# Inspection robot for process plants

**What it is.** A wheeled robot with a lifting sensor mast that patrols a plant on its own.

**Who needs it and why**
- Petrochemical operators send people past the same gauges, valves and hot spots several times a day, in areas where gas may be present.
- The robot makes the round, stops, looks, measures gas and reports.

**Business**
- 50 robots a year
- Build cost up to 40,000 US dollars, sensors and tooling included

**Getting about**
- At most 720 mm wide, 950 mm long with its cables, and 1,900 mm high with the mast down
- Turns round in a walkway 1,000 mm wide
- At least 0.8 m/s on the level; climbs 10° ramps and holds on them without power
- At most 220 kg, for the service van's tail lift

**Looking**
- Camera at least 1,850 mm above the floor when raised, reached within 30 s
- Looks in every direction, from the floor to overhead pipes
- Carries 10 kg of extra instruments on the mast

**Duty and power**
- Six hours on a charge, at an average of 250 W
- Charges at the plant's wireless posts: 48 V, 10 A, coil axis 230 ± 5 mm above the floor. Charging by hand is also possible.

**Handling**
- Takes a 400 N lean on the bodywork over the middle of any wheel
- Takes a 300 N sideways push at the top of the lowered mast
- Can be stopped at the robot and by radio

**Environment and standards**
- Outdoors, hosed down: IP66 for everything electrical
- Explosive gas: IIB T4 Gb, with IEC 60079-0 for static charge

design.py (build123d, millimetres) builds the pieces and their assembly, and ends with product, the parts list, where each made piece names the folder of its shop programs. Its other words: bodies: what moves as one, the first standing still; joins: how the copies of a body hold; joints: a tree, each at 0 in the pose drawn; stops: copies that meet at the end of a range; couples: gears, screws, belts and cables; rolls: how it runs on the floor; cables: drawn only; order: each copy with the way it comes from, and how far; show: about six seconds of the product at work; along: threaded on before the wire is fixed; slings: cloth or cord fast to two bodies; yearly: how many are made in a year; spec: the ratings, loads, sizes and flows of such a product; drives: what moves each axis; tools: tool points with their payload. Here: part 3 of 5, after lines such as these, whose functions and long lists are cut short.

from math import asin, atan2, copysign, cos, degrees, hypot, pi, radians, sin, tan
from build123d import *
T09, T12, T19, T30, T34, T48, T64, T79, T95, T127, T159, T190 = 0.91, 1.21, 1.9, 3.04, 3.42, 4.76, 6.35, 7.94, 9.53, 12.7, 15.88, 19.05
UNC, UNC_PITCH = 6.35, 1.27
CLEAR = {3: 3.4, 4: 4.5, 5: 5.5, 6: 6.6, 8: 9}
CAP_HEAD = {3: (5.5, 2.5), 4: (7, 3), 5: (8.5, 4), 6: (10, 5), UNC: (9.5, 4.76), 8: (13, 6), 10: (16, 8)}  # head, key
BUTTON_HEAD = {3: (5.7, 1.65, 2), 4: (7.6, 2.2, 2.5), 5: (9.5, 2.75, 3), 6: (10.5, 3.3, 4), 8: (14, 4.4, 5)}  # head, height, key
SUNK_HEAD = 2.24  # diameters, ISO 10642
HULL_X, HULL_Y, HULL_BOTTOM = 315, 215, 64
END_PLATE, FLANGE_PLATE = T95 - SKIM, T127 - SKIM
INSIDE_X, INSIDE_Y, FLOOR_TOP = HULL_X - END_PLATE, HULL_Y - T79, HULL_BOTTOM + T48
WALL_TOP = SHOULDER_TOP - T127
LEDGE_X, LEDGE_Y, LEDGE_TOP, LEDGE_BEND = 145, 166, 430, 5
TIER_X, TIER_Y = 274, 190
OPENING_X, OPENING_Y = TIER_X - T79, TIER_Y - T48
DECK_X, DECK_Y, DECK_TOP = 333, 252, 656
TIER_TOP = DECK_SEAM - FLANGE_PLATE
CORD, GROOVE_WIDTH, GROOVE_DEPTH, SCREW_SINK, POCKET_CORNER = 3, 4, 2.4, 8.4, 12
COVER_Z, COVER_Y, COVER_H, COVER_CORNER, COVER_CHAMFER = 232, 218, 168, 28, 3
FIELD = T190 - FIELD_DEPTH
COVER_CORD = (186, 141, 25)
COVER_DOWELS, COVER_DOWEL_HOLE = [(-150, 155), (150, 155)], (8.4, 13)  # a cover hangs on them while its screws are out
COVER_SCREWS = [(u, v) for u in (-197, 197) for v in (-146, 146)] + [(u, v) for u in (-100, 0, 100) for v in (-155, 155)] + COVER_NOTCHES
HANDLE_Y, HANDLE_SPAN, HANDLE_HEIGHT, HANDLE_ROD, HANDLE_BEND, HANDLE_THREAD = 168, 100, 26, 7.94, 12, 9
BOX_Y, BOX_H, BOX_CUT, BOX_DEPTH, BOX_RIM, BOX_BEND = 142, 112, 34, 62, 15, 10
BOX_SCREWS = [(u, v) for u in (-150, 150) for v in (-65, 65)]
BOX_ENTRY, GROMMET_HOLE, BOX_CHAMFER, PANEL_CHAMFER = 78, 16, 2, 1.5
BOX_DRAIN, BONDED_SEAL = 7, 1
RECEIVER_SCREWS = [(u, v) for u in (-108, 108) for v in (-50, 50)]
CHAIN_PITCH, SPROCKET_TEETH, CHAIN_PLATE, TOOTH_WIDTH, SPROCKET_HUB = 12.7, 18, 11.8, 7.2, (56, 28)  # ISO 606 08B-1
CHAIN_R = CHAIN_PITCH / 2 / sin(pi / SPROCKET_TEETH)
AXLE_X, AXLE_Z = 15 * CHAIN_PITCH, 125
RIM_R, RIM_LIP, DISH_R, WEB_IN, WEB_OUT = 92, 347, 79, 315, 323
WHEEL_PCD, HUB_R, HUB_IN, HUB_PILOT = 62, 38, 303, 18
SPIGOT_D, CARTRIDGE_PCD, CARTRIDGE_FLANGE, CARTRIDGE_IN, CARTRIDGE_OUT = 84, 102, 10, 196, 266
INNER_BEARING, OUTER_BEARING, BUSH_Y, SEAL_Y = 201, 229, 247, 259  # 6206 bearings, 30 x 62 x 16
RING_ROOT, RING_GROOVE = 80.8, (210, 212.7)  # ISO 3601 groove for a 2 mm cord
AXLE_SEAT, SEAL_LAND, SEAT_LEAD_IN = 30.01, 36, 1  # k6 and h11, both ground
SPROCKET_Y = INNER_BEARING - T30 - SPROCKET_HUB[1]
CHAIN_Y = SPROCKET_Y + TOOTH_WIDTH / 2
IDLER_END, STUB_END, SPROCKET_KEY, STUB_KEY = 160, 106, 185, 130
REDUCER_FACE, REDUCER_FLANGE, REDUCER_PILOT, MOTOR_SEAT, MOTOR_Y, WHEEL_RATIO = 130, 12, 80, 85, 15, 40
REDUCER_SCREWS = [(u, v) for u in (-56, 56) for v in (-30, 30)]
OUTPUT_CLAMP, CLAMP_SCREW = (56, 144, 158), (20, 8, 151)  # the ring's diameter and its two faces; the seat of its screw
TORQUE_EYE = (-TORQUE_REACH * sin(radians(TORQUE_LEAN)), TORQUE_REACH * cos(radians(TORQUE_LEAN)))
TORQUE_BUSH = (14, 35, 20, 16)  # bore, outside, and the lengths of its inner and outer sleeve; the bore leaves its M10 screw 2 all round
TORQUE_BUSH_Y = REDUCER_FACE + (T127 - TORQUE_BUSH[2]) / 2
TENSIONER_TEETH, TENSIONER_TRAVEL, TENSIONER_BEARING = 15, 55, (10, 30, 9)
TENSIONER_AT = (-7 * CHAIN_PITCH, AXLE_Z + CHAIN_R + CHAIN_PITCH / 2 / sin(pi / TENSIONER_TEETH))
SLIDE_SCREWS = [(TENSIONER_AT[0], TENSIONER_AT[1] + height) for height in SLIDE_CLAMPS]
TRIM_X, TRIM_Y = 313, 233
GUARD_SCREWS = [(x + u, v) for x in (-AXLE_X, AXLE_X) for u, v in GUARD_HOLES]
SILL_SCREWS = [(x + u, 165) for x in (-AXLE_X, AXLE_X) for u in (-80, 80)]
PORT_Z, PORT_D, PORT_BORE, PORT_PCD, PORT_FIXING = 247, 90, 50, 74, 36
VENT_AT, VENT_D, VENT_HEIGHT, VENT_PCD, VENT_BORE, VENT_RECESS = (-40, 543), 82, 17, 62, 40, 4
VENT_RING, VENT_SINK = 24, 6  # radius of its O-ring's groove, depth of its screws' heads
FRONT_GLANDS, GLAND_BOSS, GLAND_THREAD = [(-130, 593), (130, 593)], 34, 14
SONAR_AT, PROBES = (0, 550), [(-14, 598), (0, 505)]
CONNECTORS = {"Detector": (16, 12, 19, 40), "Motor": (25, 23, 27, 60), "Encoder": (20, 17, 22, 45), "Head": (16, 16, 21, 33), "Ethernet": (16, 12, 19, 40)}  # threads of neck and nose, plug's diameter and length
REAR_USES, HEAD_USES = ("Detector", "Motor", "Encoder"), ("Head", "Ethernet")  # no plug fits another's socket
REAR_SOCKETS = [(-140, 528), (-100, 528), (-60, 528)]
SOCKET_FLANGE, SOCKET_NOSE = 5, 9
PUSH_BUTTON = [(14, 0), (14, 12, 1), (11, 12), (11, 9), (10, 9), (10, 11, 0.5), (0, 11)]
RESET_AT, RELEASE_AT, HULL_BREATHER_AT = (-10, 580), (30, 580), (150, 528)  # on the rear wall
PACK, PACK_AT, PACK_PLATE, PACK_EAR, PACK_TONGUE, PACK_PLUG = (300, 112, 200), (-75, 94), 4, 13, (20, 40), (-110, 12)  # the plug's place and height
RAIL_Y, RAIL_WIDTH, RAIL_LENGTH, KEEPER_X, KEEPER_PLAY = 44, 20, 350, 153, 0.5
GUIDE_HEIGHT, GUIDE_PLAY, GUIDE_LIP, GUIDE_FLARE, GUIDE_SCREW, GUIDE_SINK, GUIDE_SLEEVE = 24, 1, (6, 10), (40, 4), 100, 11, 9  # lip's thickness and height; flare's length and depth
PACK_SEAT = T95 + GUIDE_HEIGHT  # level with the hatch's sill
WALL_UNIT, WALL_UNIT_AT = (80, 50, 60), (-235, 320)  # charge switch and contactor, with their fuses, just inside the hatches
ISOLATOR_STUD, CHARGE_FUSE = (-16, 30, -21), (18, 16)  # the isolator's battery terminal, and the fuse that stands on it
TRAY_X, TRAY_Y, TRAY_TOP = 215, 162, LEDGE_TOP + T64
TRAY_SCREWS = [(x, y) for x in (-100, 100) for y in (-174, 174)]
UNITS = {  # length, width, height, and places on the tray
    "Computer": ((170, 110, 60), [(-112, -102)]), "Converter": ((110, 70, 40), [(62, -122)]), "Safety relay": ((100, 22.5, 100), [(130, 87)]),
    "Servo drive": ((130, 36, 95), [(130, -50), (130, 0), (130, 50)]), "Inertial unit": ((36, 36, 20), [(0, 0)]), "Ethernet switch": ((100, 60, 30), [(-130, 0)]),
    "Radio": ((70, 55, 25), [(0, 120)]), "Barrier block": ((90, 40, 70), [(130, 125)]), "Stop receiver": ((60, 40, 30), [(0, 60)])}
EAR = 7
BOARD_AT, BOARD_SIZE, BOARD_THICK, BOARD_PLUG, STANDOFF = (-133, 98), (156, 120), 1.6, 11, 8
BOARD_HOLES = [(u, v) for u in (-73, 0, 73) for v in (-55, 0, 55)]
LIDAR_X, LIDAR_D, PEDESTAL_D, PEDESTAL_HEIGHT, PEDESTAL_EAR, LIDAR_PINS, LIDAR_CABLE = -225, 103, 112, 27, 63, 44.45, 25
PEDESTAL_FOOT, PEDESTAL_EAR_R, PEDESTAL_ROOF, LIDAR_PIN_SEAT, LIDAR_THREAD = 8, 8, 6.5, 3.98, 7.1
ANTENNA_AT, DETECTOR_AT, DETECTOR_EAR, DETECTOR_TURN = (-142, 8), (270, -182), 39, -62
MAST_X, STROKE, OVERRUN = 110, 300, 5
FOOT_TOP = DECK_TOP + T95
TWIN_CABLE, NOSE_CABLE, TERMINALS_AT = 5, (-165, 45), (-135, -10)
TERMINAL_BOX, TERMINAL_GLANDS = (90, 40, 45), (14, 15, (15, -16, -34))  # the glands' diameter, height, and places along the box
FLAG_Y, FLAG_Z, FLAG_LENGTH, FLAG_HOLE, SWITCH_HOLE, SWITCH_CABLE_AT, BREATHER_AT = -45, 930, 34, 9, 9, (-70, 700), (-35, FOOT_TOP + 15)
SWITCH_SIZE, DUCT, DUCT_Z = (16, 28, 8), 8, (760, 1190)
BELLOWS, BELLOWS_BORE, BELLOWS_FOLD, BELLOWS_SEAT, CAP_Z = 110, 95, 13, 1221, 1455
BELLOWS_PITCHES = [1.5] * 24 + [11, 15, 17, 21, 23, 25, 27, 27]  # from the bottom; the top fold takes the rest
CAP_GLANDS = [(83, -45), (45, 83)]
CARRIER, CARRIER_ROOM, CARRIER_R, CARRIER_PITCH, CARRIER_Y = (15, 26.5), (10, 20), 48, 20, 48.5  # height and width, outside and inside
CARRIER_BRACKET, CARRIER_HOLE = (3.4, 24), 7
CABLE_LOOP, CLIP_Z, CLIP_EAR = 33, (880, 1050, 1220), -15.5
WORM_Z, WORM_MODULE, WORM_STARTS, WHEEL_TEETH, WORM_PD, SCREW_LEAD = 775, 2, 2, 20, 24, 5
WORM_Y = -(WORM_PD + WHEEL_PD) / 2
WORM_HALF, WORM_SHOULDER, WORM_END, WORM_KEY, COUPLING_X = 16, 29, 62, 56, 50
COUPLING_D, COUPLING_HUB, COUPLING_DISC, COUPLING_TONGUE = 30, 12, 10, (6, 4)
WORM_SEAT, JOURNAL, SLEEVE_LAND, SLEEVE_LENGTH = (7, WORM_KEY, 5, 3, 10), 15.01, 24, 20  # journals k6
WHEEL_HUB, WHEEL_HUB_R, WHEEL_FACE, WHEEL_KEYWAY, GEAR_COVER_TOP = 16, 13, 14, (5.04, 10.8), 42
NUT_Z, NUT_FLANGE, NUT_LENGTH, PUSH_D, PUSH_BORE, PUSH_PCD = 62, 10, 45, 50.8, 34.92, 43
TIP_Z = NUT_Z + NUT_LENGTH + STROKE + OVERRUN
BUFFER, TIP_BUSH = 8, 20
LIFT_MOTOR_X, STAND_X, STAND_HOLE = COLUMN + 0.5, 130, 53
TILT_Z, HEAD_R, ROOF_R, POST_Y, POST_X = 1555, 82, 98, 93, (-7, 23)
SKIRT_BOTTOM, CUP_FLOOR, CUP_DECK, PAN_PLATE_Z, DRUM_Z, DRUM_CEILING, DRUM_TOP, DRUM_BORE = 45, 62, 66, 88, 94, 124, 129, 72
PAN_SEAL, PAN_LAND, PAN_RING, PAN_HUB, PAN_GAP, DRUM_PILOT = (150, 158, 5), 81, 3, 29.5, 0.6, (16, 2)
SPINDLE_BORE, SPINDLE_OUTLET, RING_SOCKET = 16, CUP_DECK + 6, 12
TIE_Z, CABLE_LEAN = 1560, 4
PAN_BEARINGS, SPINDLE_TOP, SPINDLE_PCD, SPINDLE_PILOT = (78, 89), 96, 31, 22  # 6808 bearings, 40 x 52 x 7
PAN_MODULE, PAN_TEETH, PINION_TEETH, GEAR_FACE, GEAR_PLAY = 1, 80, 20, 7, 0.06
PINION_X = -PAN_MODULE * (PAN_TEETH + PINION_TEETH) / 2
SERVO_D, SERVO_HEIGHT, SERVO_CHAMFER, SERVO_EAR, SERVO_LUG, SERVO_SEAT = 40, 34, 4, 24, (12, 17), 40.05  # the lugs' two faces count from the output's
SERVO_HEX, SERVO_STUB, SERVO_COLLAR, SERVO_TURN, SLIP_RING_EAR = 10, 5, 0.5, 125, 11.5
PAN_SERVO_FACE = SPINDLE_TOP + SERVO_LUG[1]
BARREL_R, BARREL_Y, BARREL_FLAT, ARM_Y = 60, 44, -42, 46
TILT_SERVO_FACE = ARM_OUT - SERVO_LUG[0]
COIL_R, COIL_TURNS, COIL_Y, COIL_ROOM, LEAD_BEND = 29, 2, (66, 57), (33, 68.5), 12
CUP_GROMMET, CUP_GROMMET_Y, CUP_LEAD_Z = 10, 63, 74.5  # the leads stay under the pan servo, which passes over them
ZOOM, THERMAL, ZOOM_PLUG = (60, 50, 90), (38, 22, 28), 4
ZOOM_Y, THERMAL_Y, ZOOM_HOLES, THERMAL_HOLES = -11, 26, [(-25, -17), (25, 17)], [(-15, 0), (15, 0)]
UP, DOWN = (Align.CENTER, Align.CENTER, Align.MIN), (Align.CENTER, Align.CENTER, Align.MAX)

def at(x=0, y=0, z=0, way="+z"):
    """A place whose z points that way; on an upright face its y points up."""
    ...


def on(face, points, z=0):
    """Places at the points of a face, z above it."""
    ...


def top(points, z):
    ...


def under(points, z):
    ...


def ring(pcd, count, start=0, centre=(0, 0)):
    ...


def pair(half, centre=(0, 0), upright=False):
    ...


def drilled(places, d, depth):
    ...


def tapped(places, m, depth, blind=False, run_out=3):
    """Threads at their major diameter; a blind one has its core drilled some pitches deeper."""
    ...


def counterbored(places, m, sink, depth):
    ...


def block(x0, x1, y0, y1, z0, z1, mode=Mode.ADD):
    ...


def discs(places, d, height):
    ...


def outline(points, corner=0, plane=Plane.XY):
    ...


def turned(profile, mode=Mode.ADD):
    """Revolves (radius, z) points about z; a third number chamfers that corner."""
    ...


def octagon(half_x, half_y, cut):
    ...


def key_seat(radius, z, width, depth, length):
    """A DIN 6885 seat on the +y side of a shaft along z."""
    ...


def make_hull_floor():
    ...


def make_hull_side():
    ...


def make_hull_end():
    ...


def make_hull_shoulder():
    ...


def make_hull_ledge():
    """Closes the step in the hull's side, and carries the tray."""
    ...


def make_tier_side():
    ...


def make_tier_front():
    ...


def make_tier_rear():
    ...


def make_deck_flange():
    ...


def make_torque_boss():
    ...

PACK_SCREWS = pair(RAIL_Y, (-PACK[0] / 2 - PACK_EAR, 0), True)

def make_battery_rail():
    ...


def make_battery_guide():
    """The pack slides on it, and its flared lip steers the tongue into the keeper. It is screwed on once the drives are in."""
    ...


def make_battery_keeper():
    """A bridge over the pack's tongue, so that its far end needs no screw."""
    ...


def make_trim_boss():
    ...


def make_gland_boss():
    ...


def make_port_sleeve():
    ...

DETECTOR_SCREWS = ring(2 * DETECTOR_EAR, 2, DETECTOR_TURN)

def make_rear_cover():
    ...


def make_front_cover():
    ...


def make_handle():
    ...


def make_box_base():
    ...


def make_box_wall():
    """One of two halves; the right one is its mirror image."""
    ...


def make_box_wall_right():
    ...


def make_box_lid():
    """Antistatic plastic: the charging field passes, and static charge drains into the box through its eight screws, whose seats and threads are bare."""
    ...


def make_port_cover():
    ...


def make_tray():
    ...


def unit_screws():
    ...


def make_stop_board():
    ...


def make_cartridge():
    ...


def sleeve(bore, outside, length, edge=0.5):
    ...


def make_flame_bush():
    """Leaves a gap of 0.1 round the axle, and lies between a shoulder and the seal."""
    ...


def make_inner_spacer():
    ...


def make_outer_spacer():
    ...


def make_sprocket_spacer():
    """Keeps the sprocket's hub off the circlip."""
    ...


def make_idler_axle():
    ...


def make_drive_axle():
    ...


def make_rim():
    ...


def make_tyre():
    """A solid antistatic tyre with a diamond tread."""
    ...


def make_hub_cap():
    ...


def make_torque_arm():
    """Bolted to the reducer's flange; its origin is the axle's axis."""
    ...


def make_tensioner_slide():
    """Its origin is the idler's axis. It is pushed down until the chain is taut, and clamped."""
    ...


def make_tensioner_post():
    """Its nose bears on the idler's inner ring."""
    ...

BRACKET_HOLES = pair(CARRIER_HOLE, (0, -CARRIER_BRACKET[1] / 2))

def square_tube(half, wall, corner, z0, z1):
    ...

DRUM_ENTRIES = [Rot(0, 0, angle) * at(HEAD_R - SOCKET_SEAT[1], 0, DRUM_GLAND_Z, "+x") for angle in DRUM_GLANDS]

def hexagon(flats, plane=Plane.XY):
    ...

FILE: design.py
# ---------------------------------------------------------------- Bought parts

def cap_screw(m, length):
    head, key = CAP_HEAD[m]
    with BuildPart() as part:
        turned([(0, -length), (m / 2, -length, 0.1 * m), (m / 2, 0), (head / 2, 0), (head / 2, m, 0.08 * m), (0, m)])
        extrude(hexagon(key, Plane.XY.offset(m)), -0.55 * m, mode=Mode.SUBTRACT)
    return part.part


def button_screw(m, length):
    head, height, key = BUTTON_HEAD[m]
    with BuildPart() as part:
        turned([(0, -length), (m / 2, -length, 0.1 * m), (m / 2, 0), (head / 2, 0), (head / 2, 0.15 * height), (0.42 * head, 0.65 * height), (0.65 * key, height), (0, height)])
        extrude(hexagon(key, Plane.XY.offset(height)), -0.6 * height, mode=Mode.SUBTRACT)
    return part.part


def sunk_screw(m, length):
    head = SUNK_HEAD * m
    with BuildPart() as part:
        turned([(0, -length), (m / 2, -length, 0.1 * m), (m / 2, (m - head) / 2), (head / 2, 0), (0, 0)])
        extrude(hexagon(BUTTON_HEAD[m][2]), -0.4 * m, mode=Mode.SUBTRACT)
    return part.part


def socket_plug(m, length):
    with BuildPart() as part:
        turned([(0, -length), (m / 2, -length, 0.1 * m), (m / 2, 0, 0.05 * m), (0, 0)])
        extrude(hexagon(m / 2), -length / 2, mode=Mode.SUBTRACT)
    return part.part


def plain_ring(bore, outside, width):
    with BuildPart() as part:
        turned([(bore / 2, 0), (outside / 2, 0), (outside / 2, width), (bore / 2, width)])
    return part.part


def rod(d, length, edge=0.4):
    with BuildPart() as part:
        turned([(0, 0), (d / 2, 0, edge), (d / 2, length, edge), (0, length)])
    return part.part


def bearing(bore, outside, width):
    """The inner ring, and the outer ring with its balls and seals."""
    split = bore + 0.32 * (outside - bore)
    with BuildPart() as inner:
        turned([(bore / 2, 0, 0.4), (split / 2, 0), (split / 2, width), (bore / 2, width, 0.4)])
    with BuildPart() as outer:
        r = (outside - 0.32 * (outside - bore)) / 2
        turned([(split / 2 + 0.05, 0.3), (r, 0.3), (r, 0), (outside / 2, 0, 0.4), (outside / 2, width, 0.4), (r, width), (r, width - 0.3), (split / 2 + 0.05, width - 0.3)])
    return inner.part, outer.part

def lip_seal(bore, outside, width):
    with BuildPart() as part:
        turned([(outside / 2, 0, 0.5), (outside / 2, width, 0.5), (bore / 2 + 1, width), (bore / 2, 2), (bore / 2 + 1.2, 1), (bore / 2 + 2, width - 1.5), (outside / 2 - 1.5, width - 1.5), (outside / 2 - 1.5, 0)])
    return part.part


def parallel_key(width, height, length):
    with BuildPart() as part:
        with BuildSketch():
            SlotOverall(length, width, rotation=90)
        extrude(amount=height)
    return part.part


def locknut(m, outside, width):
    with BuildPart() as part:
        turned([(m / 2, 0), (outside / 2, 0), (outside / 2, width, 2), (m / 2, width)])
        with PolarLocations(outside / 2, 4):
            Box(4, 4.5, width, align=UP, mode=Mode.SUBTRACT)
    return part.part


def weld_nut():
    with BuildPart() as part:
        extrude(hexagon(9), 3.5)
        tapped([at(z=3.5)], 4, 3.5)
    return part.part


def o_ring(bore, cord):
    with BuildPart() as part:
        Torus((bore + cord) / 2, cord / 2)
    return part.part


def circlip():
    with BuildPart() as part:
        add(plain_ring(55, 65, 2))
        block(-5, 5, 0, 40, 0, 2, Mode.SUBTRACT)
    return part.part


def cord_seal(half_x, half_y, corner):
    """Round cord, spliced into a ring; its groove squeezes it by a fifth."""
    with BuildPart() as part:
        with BuildSketch(Plane.XY.offset(GROOVE_DEPTH / 2), mode=Mode.PRIVATE) as plan:
            RectangleRounded(2 * half_x, 2 * half_y, corner)
        path = plan.sketch.wire()
        with BuildSketch(Plane(path @ 0, z_dir=path % 0)):
            Circle(CORD / 2)
        sweep(path=path)
    return part.part


def gland(m, cable, height, ways=((0, 0),)):
    with BuildPart() as part:
        turned([(0, -8), (m / 2, -8, 0.7), (m / 2, 0), (m / 2, 0.55 * height), (m / 2 + 1.5, 0.55 * height), (m / 2 + 1.5, height, 2), (0, height)])
        extrude(hexagon(m + 4), 0.3 * height)
        drilled(top(ways, height), cable, height + 8)
    return part.part


def panel_socket(use):
    """A keyed connector on a threaded neck; its flange has an O-ring, which is left out"""
    m, nose = CONNECTORS[use][:2]
    with BuildPart() as part:
        turned([(0, -8), (m / 2, -8, 0.7), (m / 2, 0), (0, 0)])
        add(rod(nose, SOCKET_FLANGE + SOCKET_NOSE))
        extrude(hexagon(m + 4), SOCKET_FLANGE)
    return part.part


def cable_plug(use):
    nose, d, length = CONNECTORS[use][1:]
    r = d / 2
    with BuildPart() as part:
        turned([(nose / 2, 0), (r, 0, 0.5), (r, 14, 0.5), (r - 1.5, 14), (r - 1.5, length - 8), (r - 3.5, length - 7), (r - 3.5, length, 1), (0, length), (0, SOCKET_NOSE + 1), (nose / 2, SOCKET_NOSE + 1)])
    return part.part


def socket_cap():
    """Rubber, 4 % under the socket's nose."""
    with BuildPart() as part:
        turned([(10.6, 0), (14, 0), (14, 8, 1), (0, 8), (0, 5), (10.6, 5)])
    return part.part


def grommet(hole, bore, wall):
    r = hole / 2
    with BuildPart() as part:
        turned([(bore / 2, -wall - 2), (r + 0.8, -wall - 2, 0.7), (r + 0.8, -wall), (r, -wall), (r, 0), (r + 2, 0), (r + 2, 3, 1), (bore / 2, 3)])
    return part.part


def angled_grommet():
    """It turns its lead toward -x, flat over the cup's floor."""
    wall, level = CUP_DECK - CUP_FLOOR, CUP_LEAD_Z - CUP_DECK - LEAD_BEND
    bend = Axis((-LEAD_BEND, 0, level), (0, -1, 0))
    with BuildPart() as part:
        add(grommet(CUP_GROMMET, 1, wall))
        for d, mode in ((6.6, Mode.ADD), (4.2, Mode.SUBTRACT)):
            with BuildSketch(Plane.XY.offset(level)):
                Circle(d / 2)
            revolve(axis=bend, revolution_arc=90, mode=mode)
        drilled([at(z=level)], 4.2, wall)
    return part.part


def torque_bush():
    """Rubber, bonded between two steel sleeves."""
    bore, outside, long, short = TORQUE_BUSH
    r, low, high = outside / 2 + 0.03, (long - short) / 2, (long + short) / 2
    with BuildPart() as part:
        turned([(bore / 2, 0), (11, 0), (11, low + 1), (r - 2, low + 1), (r - 2, low), (r, low, 0.5), (r, high, 0.5), (r - 2, high), (r - 2, high - 1), (11, high - 1), (11, long), (bore / 2, long)])
    return part.part


def chain_wheel(count, first_seat):
    pitch = CHAIN_PITCH / 2 / sin(pi / count)
    with BuildSketch() as sketch:
        Circle(pitch + 2.8)
        with PolarLocations(pitch, count, first_seat):
            Circle(4.35, mode=Mode.SUBTRACT)
            Polygon((-1.2, -4.1), (4, -5.9), (4, 5.9), (-1.2, 4.1), align=None, mode=Mode.SUBTRACT)
    return sketch.sketch


def sprocket():
    with BuildPart() as part:
        extrude(chain_wheel(SPROCKET_TEETH, 90), TOOTH_WIDTH)
        hub, length = SPROCKET_HUB
        Cylinder(hub / 2, length, align=UP)
        drilled([at(z=length)], 25, length)
        block(-4, 4, 0, 15.8, 0, length, Mode.SUBTRACT)
    return part.part


def idler_sprocket():
    """Its bearing's inner ring, and the wheel with the outer ring."""
    (inner, outer), (bore, outside, width) = bearing(*TENSIONER_BEARING), TENSIONER_BEARING
    with BuildPart() as wheel:
        extrude(Pos(0, 0, width / 2) * chain_wheel(TENSIONER_TEETH, -90), TOOTH_WIDTH / 2, both=True)
        drilled([at(z=width)], outside - 2, width)
        add(outer)
    return inner, wheel.part


def chain():
    run = [(-AXLE_X + k * CHAIN_PITCH, -CHAIN_R) for k in range(30)] + [(AXLE_X + CHAIN_R * sin(2 * pi * k / SPROCKET_TEETH), -CHAIN_R * cos(2 * pi * k / SPROCKET_TEETH)) for k in range(SPROCKET_TEETH // 2)]
    pins = run + [(-x, -y) for x, y in run]
    with BuildPart() as part:
        with BuildSketch(Plane.XY.offset(4), Plane.XY.offset(-7)):
            SlotCenterToCenter(2 * AXLE_X, 2 * CHAIN_R + CHAIN_PLATE)
            SlotCenterToCenter(2 * AXLE_X, 2 * CHAIN_R - CHAIN_PLATE, mode=Mode.SUBTRACT)
        extrude(amount=3)
        discs(top(pins, -8), 8.5, 16)
    return part.part


CLAMP_THREAD = at(CLAMP_SCREW[0], -1, CLAMP_SCREW[2], "+y")


def reducer():
    """Case, hollow output with its slit clamp ring, and input sleeve of a right-angle planetary reducer."""
    upright, nose, (clamp, back, end) = at(0, MOTOR_SEAT, MOTOR_Y, "+y"), REDUCER_FACE + 5, OUTPUT_CLAMP
    with BuildPart() as case:
        turned([(0, 50), (44, 50), (44, REDUCER_FACE), (REDUCER_PILOT / 2 - 0.02, REDUCER_FACE), (REDUCER_PILOT / 2 - 0.02, nose, 1), (0, nose)])
        block(-66, 66, -45, 45, REDUCER_FACE - REDUCER_FLANGE, REDUCER_FACE)
        block(-44, 44, -44, 44, MOTOR_Y - 44, MOTOR_Y + 44)
        block(-42, 42, 44, MOTOR_SEAT, MOTOR_Y - 42, MOTOR_Y + 42)
        drilled(top(REDUCER_SCREWS, REDUCER_FACE), CLEAR[8], REDUCER_FLANGE)
        drilled([at(z=nose)], 40.1, nose - 85)
        drilled([at(z=nose)], 22.1, nose)
        drilled([at(z=MOTOR_Y + 23.1)], 48.2, 6.8)
        drilled([upright], 70.05, 3.5)
        drilled([upright], 32.1, MOTOR_SEAT - 12.4)
        drilled([upright * Pos(0, 0, -43.9)], 38.2, 6.2)
        tapped(on(upright, ring(90, 4, 45)), 6, 14)
    with BuildPart() as output:
        turned([(0, 0.1), (11, 0.1), (11, MOTOR_Y + 16.4), (24, MOTOR_Y + 16.4), (24, MOTOR_Y + 23), (11, MOTOR_Y + 23), (11, 85.1), (20, 85.1), (20, back), (clamp / 2, back), (clamp / 2, end, 0.5),
                (11, end, 0.5), (11, STUB_END - 3), (0, STUB_END - 3)])
        block(-3, 3, 0, 13.8, STUB_END - 3, end, Mode.SUBTRACT)
        block(0, clamp, -1, 1, nose + 1, end, Mode.SUBTRACT)
        counterbored([at(*CLAMP_SCREW, "+y") * Pos(0, 0, 20)], 6, 20, 20 + CLAMP_SCREW[1])
        tapped([CLAMP_THREAD], 6, 24)
    with BuildPart() as sleeve_in:
        turned([(0, 12.5 - MOTOR_SEAT), (16, 12.5 - MOTOR_SEAT), (16, -50), (19, -50), (19, -44), (16, -44), (16, -4), (9.5, -4, 0.5), (9.5, -37), (0, -37)])
        block(-3, 3, 0, 12.3, -37, -4, Mode.SUBTRACT)
    return case.part, output.part, sleeve_in.part


def drive_motor():
    """An 80 mm servo with its brake and encoder, and its rotor."""
    with BuildPart() as case:
        extrude(outline(octagon(40, 40, 3)), 8)
        extrude(outline(octagon(40, 40, 25)), 140, dir=(0, 0, 1))
        turned([(0, -3), (35, -3), (35, 165, 4), (0, 165)])
        block(-30, -6, -10, 10, 165, 175)
        discs([at(18, 0, 165)], 24, 22)  # swivelling power connector
        discs([at(0, -22, 165)], 12, 10)  # the brake's
        drilled(top(ring(90, 4, 45), 8), CLEAR[6], 8)
        drilled([at(z=-3, way="-z")], 19.1, 140)
        drilled([at(z=90)], 44.2, 70)
    with BuildPart() as rotor:
        turned([(0, -35), (9.5, -35, 0.7), (9.5, 20.1), (22, 20.1), (22, 89.9), (9.5, 89.9), (9.5, 136), (0, 136)])
        block(-3, 3, 0, 12, -32, -7)
    return case.part, rotor.part


def battery():
    """Its ear, its handle and its plug face the hatch; its tongue tapers, and the lower edge beside it is bevelled."""
    (length, width, height), (plug, plug_height), (reach, tongue) = PACK, PACK_PLUG, PACK_TONGUE
    end = length / 2
    with BuildPart() as part:
        with BuildSketch():
            RectangleRounded(length, width, 4)
        extrude(amount=height)
        extrude(outline([(end - 6, 0), (end, 0), (end, 2)], plane=Plane.XZ), width, both=True, mode=Mode.SUBTRACT)
        block(PACK_SCREWS[0][0] - 9, 0, -RAIL_Y - 8, RAIL_Y + 8, 0, PACK_PLATE)
        half = [(0, -tongue / 2), (end + reach / 2, -tongue / 2), (end + reach, 8 - tongue / 2)]
        extrude(outline(half + [(x, -y) for x, y in reversed(half)]), PACK_PLATE)
        drilled(top(PACK_SCREWS, PACK_PLATE), CLEAR[6], PACK_PLATE)
        block(plug - 30, plug + 30, -30, 30, height, height + plug_height)
        with BuildSketch(Plane.XZ), Locations((-end, height / 2 + 20)):
            RectangleRounded(100, 136, 22)
            RectangleRounded(76, 112, 10, mode=Mode.SUBTRACT)
        extrude(amount=9, both=True)
    return part.part


def port_unit():
    """Stands on the inside of the hull, with its neck through the wall."""
    with BuildPart() as part:
        with BuildSketch():
            SlotCenterToCenter(2 * PORT_FIXING, 16)
        extrude(amount=-5)
        turned([(0, -42), (27, -42, 3), (27, 0), (23.5, 0), (23.5, T79), (11, T79), (11, T79 + 6, 1), (0, T79 + 6)])
        drilled(top(pair(PORT_FIXING), 0), CLEAR[5], 5)
    return part.part


def isolator():
    with BuildPart() as case:
        add(port_unit())
        block(-26, 26, 0, ISOLATOR_STUD[1], -36, -6)
        tapped([at(*ISOLATOR_STUD, "+y")], 6, 12)
        drilled([at(z=T79 + 6)], 10.1, 20)
        drilled([at(z=T79 - 10)], 16.2, 4)
    with BuildPart() as key:
        turned([(0, T79 - 13.9), (8, T79 - 13.9), (8, T79 - 10.1), (5, T79 - 10.1), (5, T79 + 19, 1), (0, T79 + 19)])
        block(-4.5, 4.5, -17, 0, T79 + 10, T79 + 19)
        add(Pos(0, -17, T79 + 10) * rod(11, 31, 1))
    return case.part, key.part


def charge_socket():
    with BuildPart() as part:
        add(port_unit())
        drilled(top([(0, 0), *ring(13, 6)], T79 + 6), 3, 12)
    return part.part


def boxed_unit(length, width, height):
    """A cased unit with two ears, cooling ribs and a connector strip on top."""
    with BuildPart() as part:
        Box(length, width, height - 6, align=UP)
        Box(length + 4 * EAR, min(width, 24), 3, align=UP)
        with GridLocations(10, 1, int(length // 10) - 1, 1), Locations((0, -width / 2, 8), (0, width / 2, 8)):
            Box(4, 5, height, align=UP, mode=Mode.SUBTRACT)
        Box(length - 10, 16, height, align=UP)
        drilled(top(pair(length / 2 + EAR), 3), CLEAR[4], 3)
    return part.part


def standoff():
    with BuildPart() as part:
        extrude(hexagon(5.5), STANDOFF)
        Cylinder(1.5, 6, align=DOWN)
        tapped([at(z=STANDOFF)], 3, 6)
    return part.part


def receiver():
    """The charging coil on its ferrite, over the rectifier."""
    with BuildPart() as part:
        Box(232, 120, 3, align=UP)
        Box(196, 110, 44, align=UP)
        discs([at(z=44)], 170, BOX_DEPTH - 45)
        drilled(top(RECEIVER_SCREWS, 3), CLEAR[4], 3)
    return part.part


def lidar():
    """Base, window and top."""
    r = LIDAR_D / 2
    with BuildPart() as base:
        turned([(0, 0), (r, 0, 1), (r, 14), (0, 14)])
        tapped([at(way="-z")], UNC, LIDAR_THREAD)  # 1/4-20 UNC
        drilled(under(pair(LIDAR_PINS), 0), 4.05, 6)
    with BuildPart() as window:
        turned([(0, 14), (r - 1, 14), (r - 1, 55), (0, 55)])
    with BuildPart() as crown:
        turned([(0, 55), (r, 55), (r, 68, 2), (r - 14, 72), (0, 72)])
    return base.part, window.part, crown.part


def threaded_unit(m, reach, profile):
    """A round unit on a threaded neck, with (radius, z) points for its head."""
    with BuildPart() as part:
        turned([(0, -reach), (m / 2, -reach, 0.7), (m / 2, 0), *profile])
    return part.part


def ultrasonic_sensor():
    with BuildPart() as part:
        add(threaded_unit(20, 22, [(20, 0), (20, 14), (24, 14), (24, 23, 1), (21, 23), (21, 27, 1), (16, 27), (16, 25), (0, 25)]))
        drilled(top(ring(14, 3, 90), 25), 4, 2)
    return part.part


def gas_detector():
    """Body and sintered guard."""
    with BuildPart() as case:
        with BuildSketch():
            SlotCenterToCenter(2 * DETECTOR_EAR, 18, rotation=DETECTOR_TURN)
            Circle(35)
        extrude(amount=9)
        turned([(0, 9), (31, 9), (31, 42, 2), (27, 42), (27, 66, 2), (20, 66), (20, 80), (0, 80)])
        discs([DETECTOR_ENTRY * Pos(0, 0, -40)], 30, 40)
        tapped([DETECTOR_ENTRY], 16, 10)
        drilled(top(DETECTOR_SCREWS, 9), CLEAR[5], 9)
        with Locations(Rot(0, 0, -150) * Pos(31, 0, 27)):
            Box(8, 36, 20, mode=Mode.SUBTRACT)
    with BuildPart() as guard:
        turned([(0, 80), (26, 80, 1), (26, 87), (22, 87), (22, 94), (25, 94), (25, 101, 2), (0, 101)])
        with PolarLocations(26, 8), Locations((0, 0, 90)):
            Box(6, 6, 24, mode=Mode.SUBTRACT)
    return case.part, guard.part


DETECTOR_ENTRY = Rot(0, 0, -22) * at(62, 0, 28, "+x")


def lift_motor():
    """Case, brake cap and rotor of a flameproof foot-mounted servo; z runs back from its face, y up."""
    sole, foot = FOOT_TOP + T159 - WORM_Z, STAND_X - LIFT_MOTOR_X
    with BuildPart() as case:
        turned([(0, -3), (25, -3), (25, 0), (44, 0), (44, 62), (49, 90), (61, 92), (61, 120), (0, 120)])
        fin = outline([(40, 60), (46, 60), (61, 88), (61, 93), (40, 93)], plane=Plane.XZ)
        for k in range(24):
            extrude(Rot(0, 0, 15 * k) * fin, 1.5, both=True)
        extrude(outline([(-42, sole), (42, sole), (30, -30), (-30, -30)], plane=Plane.XY.offset(foot - 12)), 24)
        block(-STAND_HOLE - 9, STAND_HOLE + 9, sole, sole + 10, foot - 14, foot + 14)
        discs([at(0, 60, 6)], 52, 34)
        discs([ENCODER_ENTRY * Pos(0, 0, -10)], 24, 10)
        tapped([MOTOR_ENTRY, ENCODER_ENTRY], 16, 10)
        block(-4, 4, -70, -58, 96, 108)  # earthing lug
        drilled([at(x, sole + 10, foot, "+y") for x in (-STAND_HOLE, STAND_HOLE)], CLEAR[6], 10)
        drilled([at(z=-3, way="-z")], 14.1, 110)
        drilled([at(z=70)], 40.2, 58)
    with BuildPart() as cap:
        turned([(0, 120), (63, 120, 1), (63, 131, 3), (0, 131)])
    with BuildPart() as rotor:
        end = WORM_END + COUPLING_DISC - LIFT_MOTOR_X
        turned([(0, end), (7, end, 0.7), (7, 12.1), (20, 12.1), (20, 69.9), (7, 69.9), (7, 106), (0, 106)])
        block(-2.5, 2.5, 0, 9, end + 1, end + 11)
    return case.part, cap.part, rotor.part


MOTOR_ENTRY, ENCODER_ENTRY = at(26, 60, 23, "+x"), at(65, 0, 106, "+x")


def coupling_hub():
    """One of an Oldham coupling's two. Each is clamped on its shaft at the bench, and its tongue slides into the disc."""
    width, height = COUPLING_TONGUE
    with BuildPart() as part:
        turned([(0, 0), (COUPLING_D / 2, 0, 0.5), (COUPLING_D / 2, COUPLING_HUB), (0, COUPLING_HUB)])
        extrude(outline([(-width / 2, 0), (width / 2, 0), (width / 2, height - 0.6), (width / 2 - 0.6, height), (0.6 - width / 2, height), (-width / 2, height - 0.6)], plane=Plane(at(z=COUPLING_HUB, way="+x"))), 14, both=True)
        drilled([at(way="-z")], 14, COUPLING_HUB + height)
        block(-2.5, 2.5, 0, 9.3, 0, COUPLING_HUB, Mode.SUBTRACT)
    return part.part


def coupling_disc():
    width, depth = COUPLING_TONGUE[0], COUPLING_TONGUE[1] + 0.3
    with BuildPart() as part:
        add(rod(COUPLING_D, COUPLING_DISC))
        block(-COUPLING_D, COUPLING_D, -width / 2, width / 2, 0, depth, Mode.SUBTRACT)
        block(-width / 2, width / 2, -COUPLING_D, COUPLING_D, COUPLING_DISC - depth, COUPLING_DISC, Mode.SUBTRACT)
    return part.part


def lead_screw():
    """Tr24 x 5 with its ends machined, and its bronze flange nut."""
    shoulder, tip = WHEEL_HUB + 12 + SLEEVE_LENGTH, TIP_Z + BUFFER + TIP_BUSH
    with BuildPart() as screw:
        turned([(0, -36), (8.5, -36, 0.7), (8.5, shoulder), (12, shoulder, 0.7), (12, TIP_Z, 1), (6, TIP_Z), (6, tip, 0.5), (0, tip)])
        key_seat(8.5, 0, 5, 3, 25)
        tapped([at(z=tip)], 6, 14)
    with BuildPart() as nut:
        turned([(12.05, 0), (27, 0, 0.5), (27, NUT_FLANGE), (PUSH_BORE / 2 - 0.2, NUT_FLANGE), (PUSH_BORE / 2 - 0.2, NUT_LENGTH, 1), (12.05, NUT_LENGTH)])
        drilled(top(ring(PUSH_PCD, 4), NUT_FLANGE), CLEAR[4], NUT_FLANGE)
    return screw.part, nut.part


def limit_switch():
    """Flat; it is screwed to the column's inside, and its lead leaves its lower end."""
    with BuildPart() as part:
        with BuildSketch():
            RectangleRounded(*SWITCH_SIZE[:2], 2)
        extrude(amount=-SWITCH_SIZE[2])
        tapped(top(pair(SWITCH_HOLE, upright=True), 0), 3, 7)
    return part.part


def terminal_box():
    """Sealed, with its three glands on top."""
    (length, width, height), (d, reach, places) = TERMINAL_BOX, TERMINAL_GLANDS
    with BuildPart() as part:
        Box(length, width, height, align=UP)
        Box(length + 4 * EAR, 24, 3, align=UP)
        discs(top([(u, 0) for u in places], height), d, reach)
        drilled(top(pair(length / 2 + EAR), 3), CLEAR[4], 3)
    return part.part


def cable_duct():
    with BuildPart() as part:
        square_tube(DUCT / 2, 1, 1.2, *DUCT_Z)
    return part.part


def cable_tie():
    """Round the left post and the near cable."""
    post, cable_at = (sum(POST_X) / 2, -POST_Y - T79 / 2), (CAP_GLANDS[0][0] + CABLE_LEAN, CAP_GLANDS[0][1])
    with BuildPart() as part:
        with BuildSketch():
            with BuildLine():
                Line((POST_X[1], post[1]), cable_at)
            trace(line_width=2)
            with Locations(post):
                RectangleRounded(POST_X[1] - POST_X[0] + 2, T79 + 2, 1)
                Rectangle(POST_X[1] - POST_X[0], T79, mode=Mode.SUBTRACT)
            with Locations(cable_at):
                Circle(5.4)
                Circle(4.4, mode=Mode.SUBTRACT)
        extrude(amount=1.8, both=True)
    return part.part


def chain_end():
    """An end link of the energy chain over its bracket, whose back lies on z = 0."""
    (thick, length), (height, width), (room_height, room_width) = CARRIER_BRACKET, CARRIER, CARRIER_ROOM
    with BuildPart() as part:
        block(-width / 2, width / 2, -length, 0, -thick, 0)
        block(-width / 2, width / 2, 0, CARRIER_PITCH, -height, 0)
        with Locations((0, CARRIER_PITCH / 2, -height / 2)):
            Box(room_width, CARRIER_PITCH, room_height, mode=Mode.SUBTRACT)
        tapped(top(BRACKET_HOLES, 0), 3, thick)
    return part.part


def cable_clip():
    """Its back lies on z = 0, and two cables snap in side by side."""
    lift = CARRIER[0] / 2
    with BuildPart() as part:
        block(-10.5, 10.5, -6, 6, 0, lift + 5)
        block(CLIP_EAR - 5, 0, -6, 6, 0, 3)
        drilled([at(u, 6, lift, "+y") for u, v in pair(TWIN_CABLE)], 8, 12)
        with Locations(*top(pair(TWIN_CABLE), lift)):
            Box(6, 12, 5, align=UP, mode=Mode.SUBTRACT)
        drilled([at(CLIP_EAR, 0, 3)], CLEAR[3], 3)
    return part.part


BELLOWS_HEIGHT = CAP_Z - BELLOWS_SEAT - 2 * T30


def bellows():
    folds, z = [(BELLOWS, 0)], 0
    for pitch in [*BELLOWS_PITCHES, BELLOWS_HEIGHT - sum(BELLOWS_PITCHES)]:
        folds += [(BELLOWS - BELLOWS_FOLD, z + pitch / 2), (BELLOWS, z + pitch)]
        z += pitch
    square = lambda half, height: outline([(-half, -half), (half, -half), (half, half), (-half, half)], plane=Plane.XY.offset(height))
    with BuildPart() as part:
        loft([square(half, height) for half, height in folds], ruled=True)
        loft([square(half - 2, height) for half, height in folds], ruled=True, mode=Mode.SUBTRACT)
    return part.part


def head_servo():
    """Case and hexagon output; z = 0 is the face that the output leaves, and the lead leaves toward +y, level with the lugs."""
    front, back = SERVO_LUG
    with BuildPart() as case:
        turned([(0, 0), (SERVO_D / 2, 0, 0.5), (SERVO_D / 2, SERVO_HEIGHT, SERVO_CHAMFER), (0, SERVO_HEIGHT)])
        with BuildSketch(Plane.XY.offset(front)):
            SlotCenterToCenter(2 * SERVO_EAR, 8)
        extrude(amount=back - front)
        drilled(top(pair(SERVO_EAR), back), CLEAR[3], back - front)
        drilled([at(way="-z")], 20.1, 8)
        drilled([at(z=8)], 24.2, 4)
    with BuildPart() as output:
        turned([(0, -SERVO_COLLAR), (10, -SERVO_COLLAR), (10, 4.1), (12, 4.1), (12, 7.9), (0, 7.9)])
        extrude(hexagon(SERVO_HEX), -SERVO_STUB)
    return case.part, output.part


def slip_ring():
    """Stator, rotor, and the socket in the spindle that the rotor's keyed plug enters as the drum is lowered."""
    pilot, height = DRUM_PILOT
    with BuildPart() as stator:
        turned([(0, height), (pilot / 2, height, 0.4), (pilot / 2, 0), (15.5, 0), (15.5, -2), (6.25, -2), (6.25, -20), (4.05, -20), (4.05, -6), (0, -6)])
        drilled(top(pair(SLIP_RING_EAR, upright=True), 0), CLEAR[3], 2)
    with BuildPart() as rotor:
        turned([(0, -6.1), (4, -6.1), (4, -33, 0.7), (0, -33)])
        block(3, 4, -4, 4, -33, -23, Mode.SUBTRACT)
    with BuildPart() as socket:
        turned([(0, -RING_SOCKET), (SPINDLE_BORE / 2, -RING_SOCKET, 0.5), (SPINDLE_BORE / 2, 0), (4, 0, 0.5), (4, -9.5), (0, -9.5)])
        block(3, 4.5, -4, 4, -9.5, -1, Mode.ADD)
    return stator.part, rotor.part, socket.part


def camera(size, screws, lens):
    with BuildPart() as part:
        with BuildSketch():
            RectangleRounded(*size[:2], 5)
        extrude(amount=size[2])
        drilled([at(way="-z")], lens, 2)
        tapped(under(screws, 0), 3, 7.5)
    return part.part


def zoom_camera():
    """The two leads enter its rear plug from the side."""
    with BuildPart() as part:
        add(camera(ZOOM, ZOOM_HOLES, 42))
        block(-12, 12, 10, ZOOM[1] / 2, ZOOM[2], ZOOM[2] + ZOOM_PLUG)
    return part.part


# ---------------------------------------------------------------- Places

SIDES, ENDS, HALF_TURNS = [at(way="-y"), at(way="+y")], [at(way="-x"), at(way="+x")], [Rot(0, 0, 0), Rot(0, 0, 180)]
AXLES = [side * Pos(x, AXLE_Z) for side in SIDES for x in (-AXLE_X, AXLE_X)]  # left front, left rear, right rear, right front
DRIVEN, IDLERS = AXLES[::2], AXLES[1::2]
MOTORS = [a * at(0, MOTOR_SEAT, MOTOR_Y, "+y") for a in DRIVEN]
GUARDS = [a * Pos(0, -AXLE_Z, TRIM_Y + T12) for a in AXLES]
TENSIONERS = [side * Pos(*TENSIONER_AT, CHAIN_Y - TENSIONER_BEARING[2] / 2) for side in SIDES]
SLIDE_WASHERS = [side * p for side in SIDES for p in under(SLIDE_SCREWS, INSIDE_Y - T95)]
WALL_UNITS = [side * at(*WALL_UNIT_AT, INSIDE_Y, "-z") for side in SIDES]  # front left, rear right
PORTS = [side * Pos(0, PORT_Z) for side in SIDES]
VENTS = [side * Pos(*VENT_AT, TIER_Y) for side in SIDES]
COVERS = [end * Pos(0, COVER_Z, HULL_X) for end in ENDS]
HANDLES = [cover * Pos(u, 0, FIELD) for cover in COVERS for u in (-HANDLE_Y, HANDLE_Y)]
BOX = COVERS[0] * Pos(0, 0, FIELD)
BOX_TOP = T79 + BOX_DEPTH
LIDAR = at(LIDAR_X, 0, DECK_TOP + PEDESTAL_HEIGHT)
DETECTOR = at(*DETECTOR_AT, DECK_TOP)
MAST, GEARS, HEAD = at(MAST_X), at(MAST_X, 0, WORM_Z), at(MAST_X, 0, TILT_Z)
WORM = GEARS * at(0, WORM_Y, 0, "+x")
LIFT_MOTOR = WORM * Pos(0, 0, LIFT_MOTOR_X)
YOKE = [HEAD * side for side in SIDES]
FACE = HEAD * Pos(0, 0, BARREL_FLAT)
PINION = HEAD * Pos(PINION_X, 0, PAN_SERVO_FACE) * Rot(0, 0, 180 / PINION_TEETH)
PAN_SERVO, TILT_SERVO = HEAD * Pos(PINION_X, 0, PAN_SERVO_FACE) * Rot(0, 0, SERVO_TURN) * at(way="-z"), YOKE[0] * Pos(0, 0, TILT_SERVO_FACE)
TORQUE_WASHERS = [a * at(*TORQUE_EYE, TORQUE_BUSH_Y, "-z") for a in DRIVEN]
FUSE_SEAT = PORTS[0] * Pos(0, 0, INSIDE_Y) * at(*ISOLATOR_STUD, "+y")
LANES = [turn * at(*PACK_AT, FLOOR_TOP) for turn in HALF_TURNS]  # front right, rear left
GUIDES = [lane * turn * Pos(0, RAIL_Y, T95) for lane in LANES for turn in HALF_TURNS]
REAR_WALL = ENDS[1] * Pos(0, 0, TIER_X)
SOCKETS = dict(zip(REAR_USES + HEAD_USES, on(REAR_WALL, REAR_SOCKETS) + [HEAD * p for p in DRUM_ENTRIES]))


def on_each(faces, points, z=0):
    return [p for face in faces for p in on(face, points, z)]


def lifted(faces, z):
    return [face * Pos(0, 0, z) for face in faces]


def copies(shape, places):
    return [place * shape for place in places]


def socket_of(use):
    return SOCKETS[use] * panel_socket(use)


def plug_of(use):
    return SOCKETS[use] * Pos(0, 0, SOCKET_FLANGE) * cable_plug(use)


def tray_unit(name):
    size, places = UNITS[name]
    return copies(boxed_unit(*size), top(places, TRAY_TOP))


if __name__ == "__main__":
    wheel_inner, wheel_outer = bearing(30, 62, 16)
    screw_inner, screw_outer = bearing(17, 40, 12)
    worm_inner, worm_outer = bearing(15, 32, 9)
    pan_inner, pan_outer = bearing(40, 52, 7)
    tilt_inner, tilt_outer = bearing(15, 24, 5)
    reducer_case, reducer_output, reducer_input = reducer()
    motor_case, motor_rotor = drive_motor()
    isolator_case, isolator_key = isolator()
    lidar_base, lidar_window, lidar_top = lidar()
    detector_case, detector_guard = gas_detector()
    lift_case, lift_cap, lift_rotor = lift_motor()
    lift_screw, lift_nut = lead_screw()
    servo_case, servo_output = head_servo()
    ring_stator, ring_rotor, ring_socket = slip_ring()
    idler_ring, idler_wheel = idler_sprocket()
    wheel_bearings = [a * Pos(0, 0, z) for a in AXLES for z in (INNER_BEARING, OUTER_BEARING)]
    screw_bearings = [GEARS * Pos(0, 0, z) for z in (-WHEEL_HUB - 12, WHEEL_HUB)]
    worm_bearings = [WORM * Pos(0, 0, z) for z in (-WORM_SHOULDER - 9, WORM_SHOULDER)]
    pan_bearings = [HEAD * Pos(0, 0, z) for z in PAN_BEARINGS]
    handle_screws = [h * p for h in HANDLES for p in under(pair(HANDLE_SPAN / 2, upright=True), -FIELD)]
    tip_top = TIP_Z + BUFFER + TIP_BUSH
    assembly = Compound(children=[
        at(z=HULL_BOTTOM) * make_hull_floor(),  # Hull floor-1
        *copies(make_hull_side(), lifted(SIDES, INSIDE_Y)),  # Hull side
        *copies(make_hull_end(), lifted(COVERS, -END_PLATE)),  # Hull end
        *copies(make_hull_ledge(), HALF_TURNS),  # Hull ledge

        *copies(make_hull_shoulder(), lifted(HALF_TURNS, WALL_TOP)),  # Hull shoulder
        *copies(make_tier_side(), lifted(SIDES, OPENING_Y)),  # Tier side
        ENDS[0] * Pos(0, 0, OPENING_X) * make_tier_front(),  # Tier front-1
        ENDS[1] * Pos(0, 0, OPENING_X) * make_tier_rear(),  # Tier rear-1
        at(z=TIER_TOP) * make_deck_flange(),  # Deck flange-1
        *copies(make_torque_boss(), [a * at(*TORQUE_EYE, INSIDE_Y, "-z") for a in DRIVEN]),  # Torque boss
        *copies(make_battery_rail(), on_each(LANES, pair(RAIL_Y, upright=True))),  # Battery rail
        *copies(make_battery_keeper(), [lane * at(KEEPER_X, way="+x") for lane in LANES]),  # Battery keeper
        *copies(make_trim_boss(), on_each(SIDES, GUARD_SCREWS + SILL_SCREWS, HULL_Y)),  # Trim boss
        *copies(make_gland_boss(), on(ENDS[0], FRONT_GLANDS, TIER_X)),  # Gland boss
        *copies(make_port_sleeve(), lifted(PORTS, HULL_Y)),  # Port sleeve

        *copies(make_cartridge(), AXLES),  # Cartridge
        *copies(o_ring(RING_ROOT, 2), lifted(AXLES, sum(RING_GROOVE) / 2)),  # Cartridge ring
        *copies(make_flame_bush(), lifted(AXLES, BUSH_Y)),  # Flame bush
        *copies(lip_seal(SEAL_LAND, 52, 7), [a * at(z=SEAL_Y + 7, way="-z") for a in AXLES]),  # Axle seal
        *copies(wheel_inner, wheel_bearings),  # Wheel bearing inner
        *copies(wheel_outer, wheel_bearings),  # Wheel bearing outer
        *copies(make_inner_spacer(), lifted(AXLES, INNER_BEARING + 16)),  # Inner spacer
        *copies(make_outer_spacer(), lifted(AXLES, INNER_BEARING + 16)),  # Outer spacer
        *copies(circlip(), lifted(AXLES, INNER_BEARING - 2.05)),  # Circlip
        *copies(make_drive_axle(), DRIVEN),  # Drive axle
        *copies(make_idler_axle(), IDLERS),  # Idler axle
        *copies(make_sprocket_spacer(), lifted(AXLES, INNER_BEARING - T30)),  # Sprocket spacer
        *copies(parallel_key(8, 7, 22), [a * at(0, 8.5, SPROCKET_KEY, "+y") for a in AXLES]),  # Sprocket key
        *copies(parallel_key(6, 6, 36), [a * at(0, 7.5, STUB_KEY, "+y") for a in DRIVEN]),  # Reducer key
        *copies(sprocket(), lifted(AXLES, SPROCKET_Y)),  # Sprocket
        *copies(locknut(25, 38, 9), [a * at(z=SPROCKET_Y, way="-z") for a in AXLES]),  # Axle locknut
        *copies(cap_screw(8, 20), on_each(AXLES, ring(CARTRIDGE_PCD, 6), HULL_Y + CARTRIDGE_FLANGE)),  # Cartridge screw
        *copies(chain(), on_each(SIDES, [(0, AXLE_Z)], CHAIN_Y)),  # Chain
        *copies(make_tensioner_slide(), on_each(SIDES, [TENSIONER_AT], INSIDE_Y - T95)),  # Tensioner slide
        *copies(make_tensioner_post(), [side * at(*TENSIONER_AT, INSIDE_Y - T95, "-z") for side in SIDES]),  # Tensioner post
        *copies(idler_ring, TENSIONERS),  # Tensioner bearing
        *copies(idler_wheel, TENSIONERS),  # Tensioner sprocket
        *copies(cap_screw(10, 25), [t * at(way="-z") for t in TENSIONERS]),  # Tensioner bolt
        *copies(plain_ring(8.4, 24, 2), SLIDE_WASHERS),  # Slide washer
        *copies(cap_screw(8, 20), lifted(SLIDE_WASHERS, 2)),  # Slide screw
        *copies(reducer_case, DRIVEN),  # Reducer
        *copies(reducer_output, DRIVEN),  # Reducer output
        *copies(reducer_input, MOTORS),  # Reducer input
        *copies(motor_case, MOTORS),  # Drive motor
        *copies(motor_rotor, MOTORS),  # Drive rotor
        *copies(cap_screw(6, 20), on_each(MOTORS, ring(90, 4, 45), 8)),  # Motor screw
        *copies(make_torque_arm(), lifted(DRIVEN, REDUCER_FACE)),  # Torque arm
        *copies(cap_screw(8, 25), [a * p for a in DRIVEN for p in under(REDUCER_SCREWS, REDUCER_FACE - REDUCER_FLANGE)]),  # Reducer screw
        *copies(torque_bush(), on_each(DRIVEN, [TORQUE_EYE], TORQUE_BUSH_Y)),  # Torque bush
        *copies(plain_ring(10.5, 30, 2.5), TORQUE_WASHERS),  # Torque washer
        *copies(cap_screw(10, 40), lifted(TORQUE_WASHERS, 2.5)),  # Torque screw
        *copies(cap_screw(6, 20), [a * at(*CLAMP_SCREW, "+y") for a in DRIVEN]),  # Clamp screw
        *copies(make_rim(), AXLES),  # Rim
        *copies(make_tyre(), AXLES),  # Tyre
        *copies(cap_screw(6, 20), on_each(AXLES, ring(WHEEL_PCD, 6, 30), WEB_OUT)),  # Wheel screw
        *copies(make_hub_cap(), lifted(AXLES, WEB_OUT)),  # Hub cap
        *copies(button_screw(8, 16), lifted(AXLES, WEB_OUT + T64)),  # Hub screw

        PORTS[0] * Pos(0, 0, INSIDE_Y) * isolator_case,  # Isolator-1
        PORTS[0] * Pos(0, 0, INSIDE_Y) * isolator_key,  # Isolator key-1
        FUSE_SEAT * plain_ring(6.4, *CHARGE_FUSE),  # Charge fuse-1
        FUSE_SEAT * Pos(0, 0, CHARGE_FUSE[1]) * cap_screw(6, 25),  # Fuse screw-1
        PORTS[1] * Pos(0, 0, INSIDE_Y) * charge_socket(),  # Charge socket-1
        PORTS[1] * Pos(0, 0, HULL_Y + 1) * socket_cap(),  # Socket cap-1
        *copies(cap_screw(5, 12), [port * p for port in PORTS for p in under(pair(PORT_FIXING), INSIDE_Y - 5)]),  # Port unit screw
        WALL_UNITS[0] * boxed_unit(*WALL_UNIT),  # Charge switch-1
        WALL_UNITS[1] * boxed_unit(*WALL_UNIT),  # Contactor-1
        *copies(cap_screw(4, 10), on_each(WALL_UNITS, pair(WALL_UNIT[0] / 2 + EAR), 3)),  # Wall unit screw
        *copies(make_battery_guide(), GUIDES),  # Battery guide
        *copies(sleeve(6.4, GUIDE_SLEEVE + 0.08, GUIDE_HEIGHT - GUIDE_SINK, 0.2), on_each(GUIDES, pair(GUIDE_SCREW))),  # Guide sleeve
        *copies(cap_screw(6, 20), on_each(GUIDES, pair(GUIDE_SCREW), GUIDE_HEIGHT - GUIDE_SINK)),  # Guide screw
        *copies(battery(), lifted(LANES, PACK_SEAT)),  # Battery
        *copies(cap_screw(6, 35), on_each(LANES, PACK_SCREWS, PACK_SEAT + PACK_PLATE)),  # Battery screw
        at(z=LEDGE_TOP) * make_tray(),  # Tray-1
        *copies(button_screw(4, 12), top(TRAY_SCREWS, TRAY_TOP)),  # Tray screw
        *tray_unit("Computer"),  # Computer
        *tray_unit("Converter"),  # Converter
        *tray_unit("Safety relay"),  # Safety relay
        *tray_unit("Stop receiver"),  # Stop receiver
        *tray_unit("Servo drive"),  # Servo drive
        *tray_unit("Inertial unit"),  # Inertial unit
        *tray_unit("Ethernet switch"),  # Ethernet switch
        *tray_unit("Radio"),  # Radio
        *tray_unit("Barrier block"),  # Barrier block
        *copies(cap_screw(4, 10), top(unit_screws(), TRAY_TOP + 3)),  # Unit screw
        *copies(standoff(), on(at(*BOARD_AT, TRAY_TOP), BOARD_HOLES)),  # Standoff
        at(*BOARD_AT, TRAY_TOP + STANDOFF) * make_stop_board(),  # Stop board-1
        *copies(cap_screw(3, 6), on(at(*BOARD_AT, TRAY_TOP), BOARD_HOLES, STANDOFF + BOARD_THICK)),  # Board screw

        *copies(make_port_cover(), VENTS),  # Port cover
        *copies(o_ring(2 * VENT_RING - CORD, CORD), lifted(VENTS, GROOVE_DEPTH / 2)),  # Port cover ring
        *copies(cap_screw(4, 16), on_each(VENTS, ring(VENT_PCD, 6, 30), VENT_HEIGHT - VENT_SINK)),  # Port cover screw
        *copies(gland(20, 10.4, 20), on(ENDS[0], FRONT_GLANDS, TIER_X + GLAND_BOSS)),  # Hull gland
        socket_of("Detector"),  # Detector socket-1
        socket_of("Motor"),  # Motor socket-1
        socket_of("Encoder"),  # Encoder socket-1
        plug_of("Detector"),  # Detector plug-1
        plug_of("Motor"),  # Motor plug-1
        plug_of("Encoder"),  # Encoder plug-1
        ENDS[0] * Pos(*SONAR_AT, TIER_X) * ultrasonic_sensor(),  # Ultrasonic sensor-1
        ENDS[0] * Pos(*PROBES[0], TIER_X) * threaded_unit(12, 18, [(10, 0), (10, 20), (14, 20), (14, 34, 2), (0, 34)]),  # Microphone-1
        ENDS[0] * Pos(*PROBES[1], TIER_X) * threaded_unit(12, 18, [(9, 0), (9, 6), (6, 6), (6, 18), (8, 18), (8, 28, 1), (0, 28)]),  # Air probe-1
        REAR_WALL * Pos(*RESET_AT) * threaded_unit(20, 20, PUSH_BUTTON),  # Reset button-1
        REAR_WALL * Pos(*RELEASE_AT) * threaded_unit(20, 20, PUSH_BUTTON),  # Release button-1
        REAR_WALL * Pos(*HULL_BREATHER_AT) * threaded_unit(20, 8, [(13, 0), (13, 5), (10, 5), (10, 9), (13, 9), (13, 15, 2), (0, 15)]),  # Breather-1
        *copies(rod(8, 20), on_each(COVERS, COVER_DOWELS, -END_PLATE)),  # Cover dowel
        COVERS[0] * make_front_cover(),  # Front cover-1
        COVERS[1] * make_rear_cover(),  # Rear cover-1
        *copies(cord_seal(*COVER_CORD), lifted(COVERS, 0)),  # Cover seal
        *copies(cap_screw(8, 20), on_each(COVERS, COVER_SCREWS, T190 - SCREW_SINK)),  # Cover screw
        *copies(make_handle(), HANDLES),  # Handle
        *copies(plain_ring(4.1, 7, BONDED_SEAL), handle_screws),  # Handle seal
        *copies(cap_screw(4, 20), lifted(handle_screws, BONDED_SEAL)),  # Handle screw
        BOX * make_box_base(),  # Box base-1
        BOX * Pos(0, 0, T79) * make_box_wall(),  # Box wall-1
        BOX * Pos(0, 0, T79) * make_box_wall_right(),  # Box wall right-1
        BOX * Pos(0, 0, T79) * receiver(),  # Charging receiver-1
        *copies(cap_screw(4, 10), on(BOX, RECEIVER_SCREWS, T79 + 3)),  # Receiver screw
        *copies(grommet(GROMMET_HOLE, 10.2, T64), [BOX * at(u, BOX_H, T79 + BOX_DEPTH / 2, "+y") for u in (-BOX_ENTRY, BOX_ENTRY)]),  # Grommet
        *copies(cap_screw(5, 16), on(BOX, BOX_SCREWS, T79)),  # Box screw
        BOX * Pos(0, 0, BOX_TOP) * make_box_lid(),  # Box lid-1
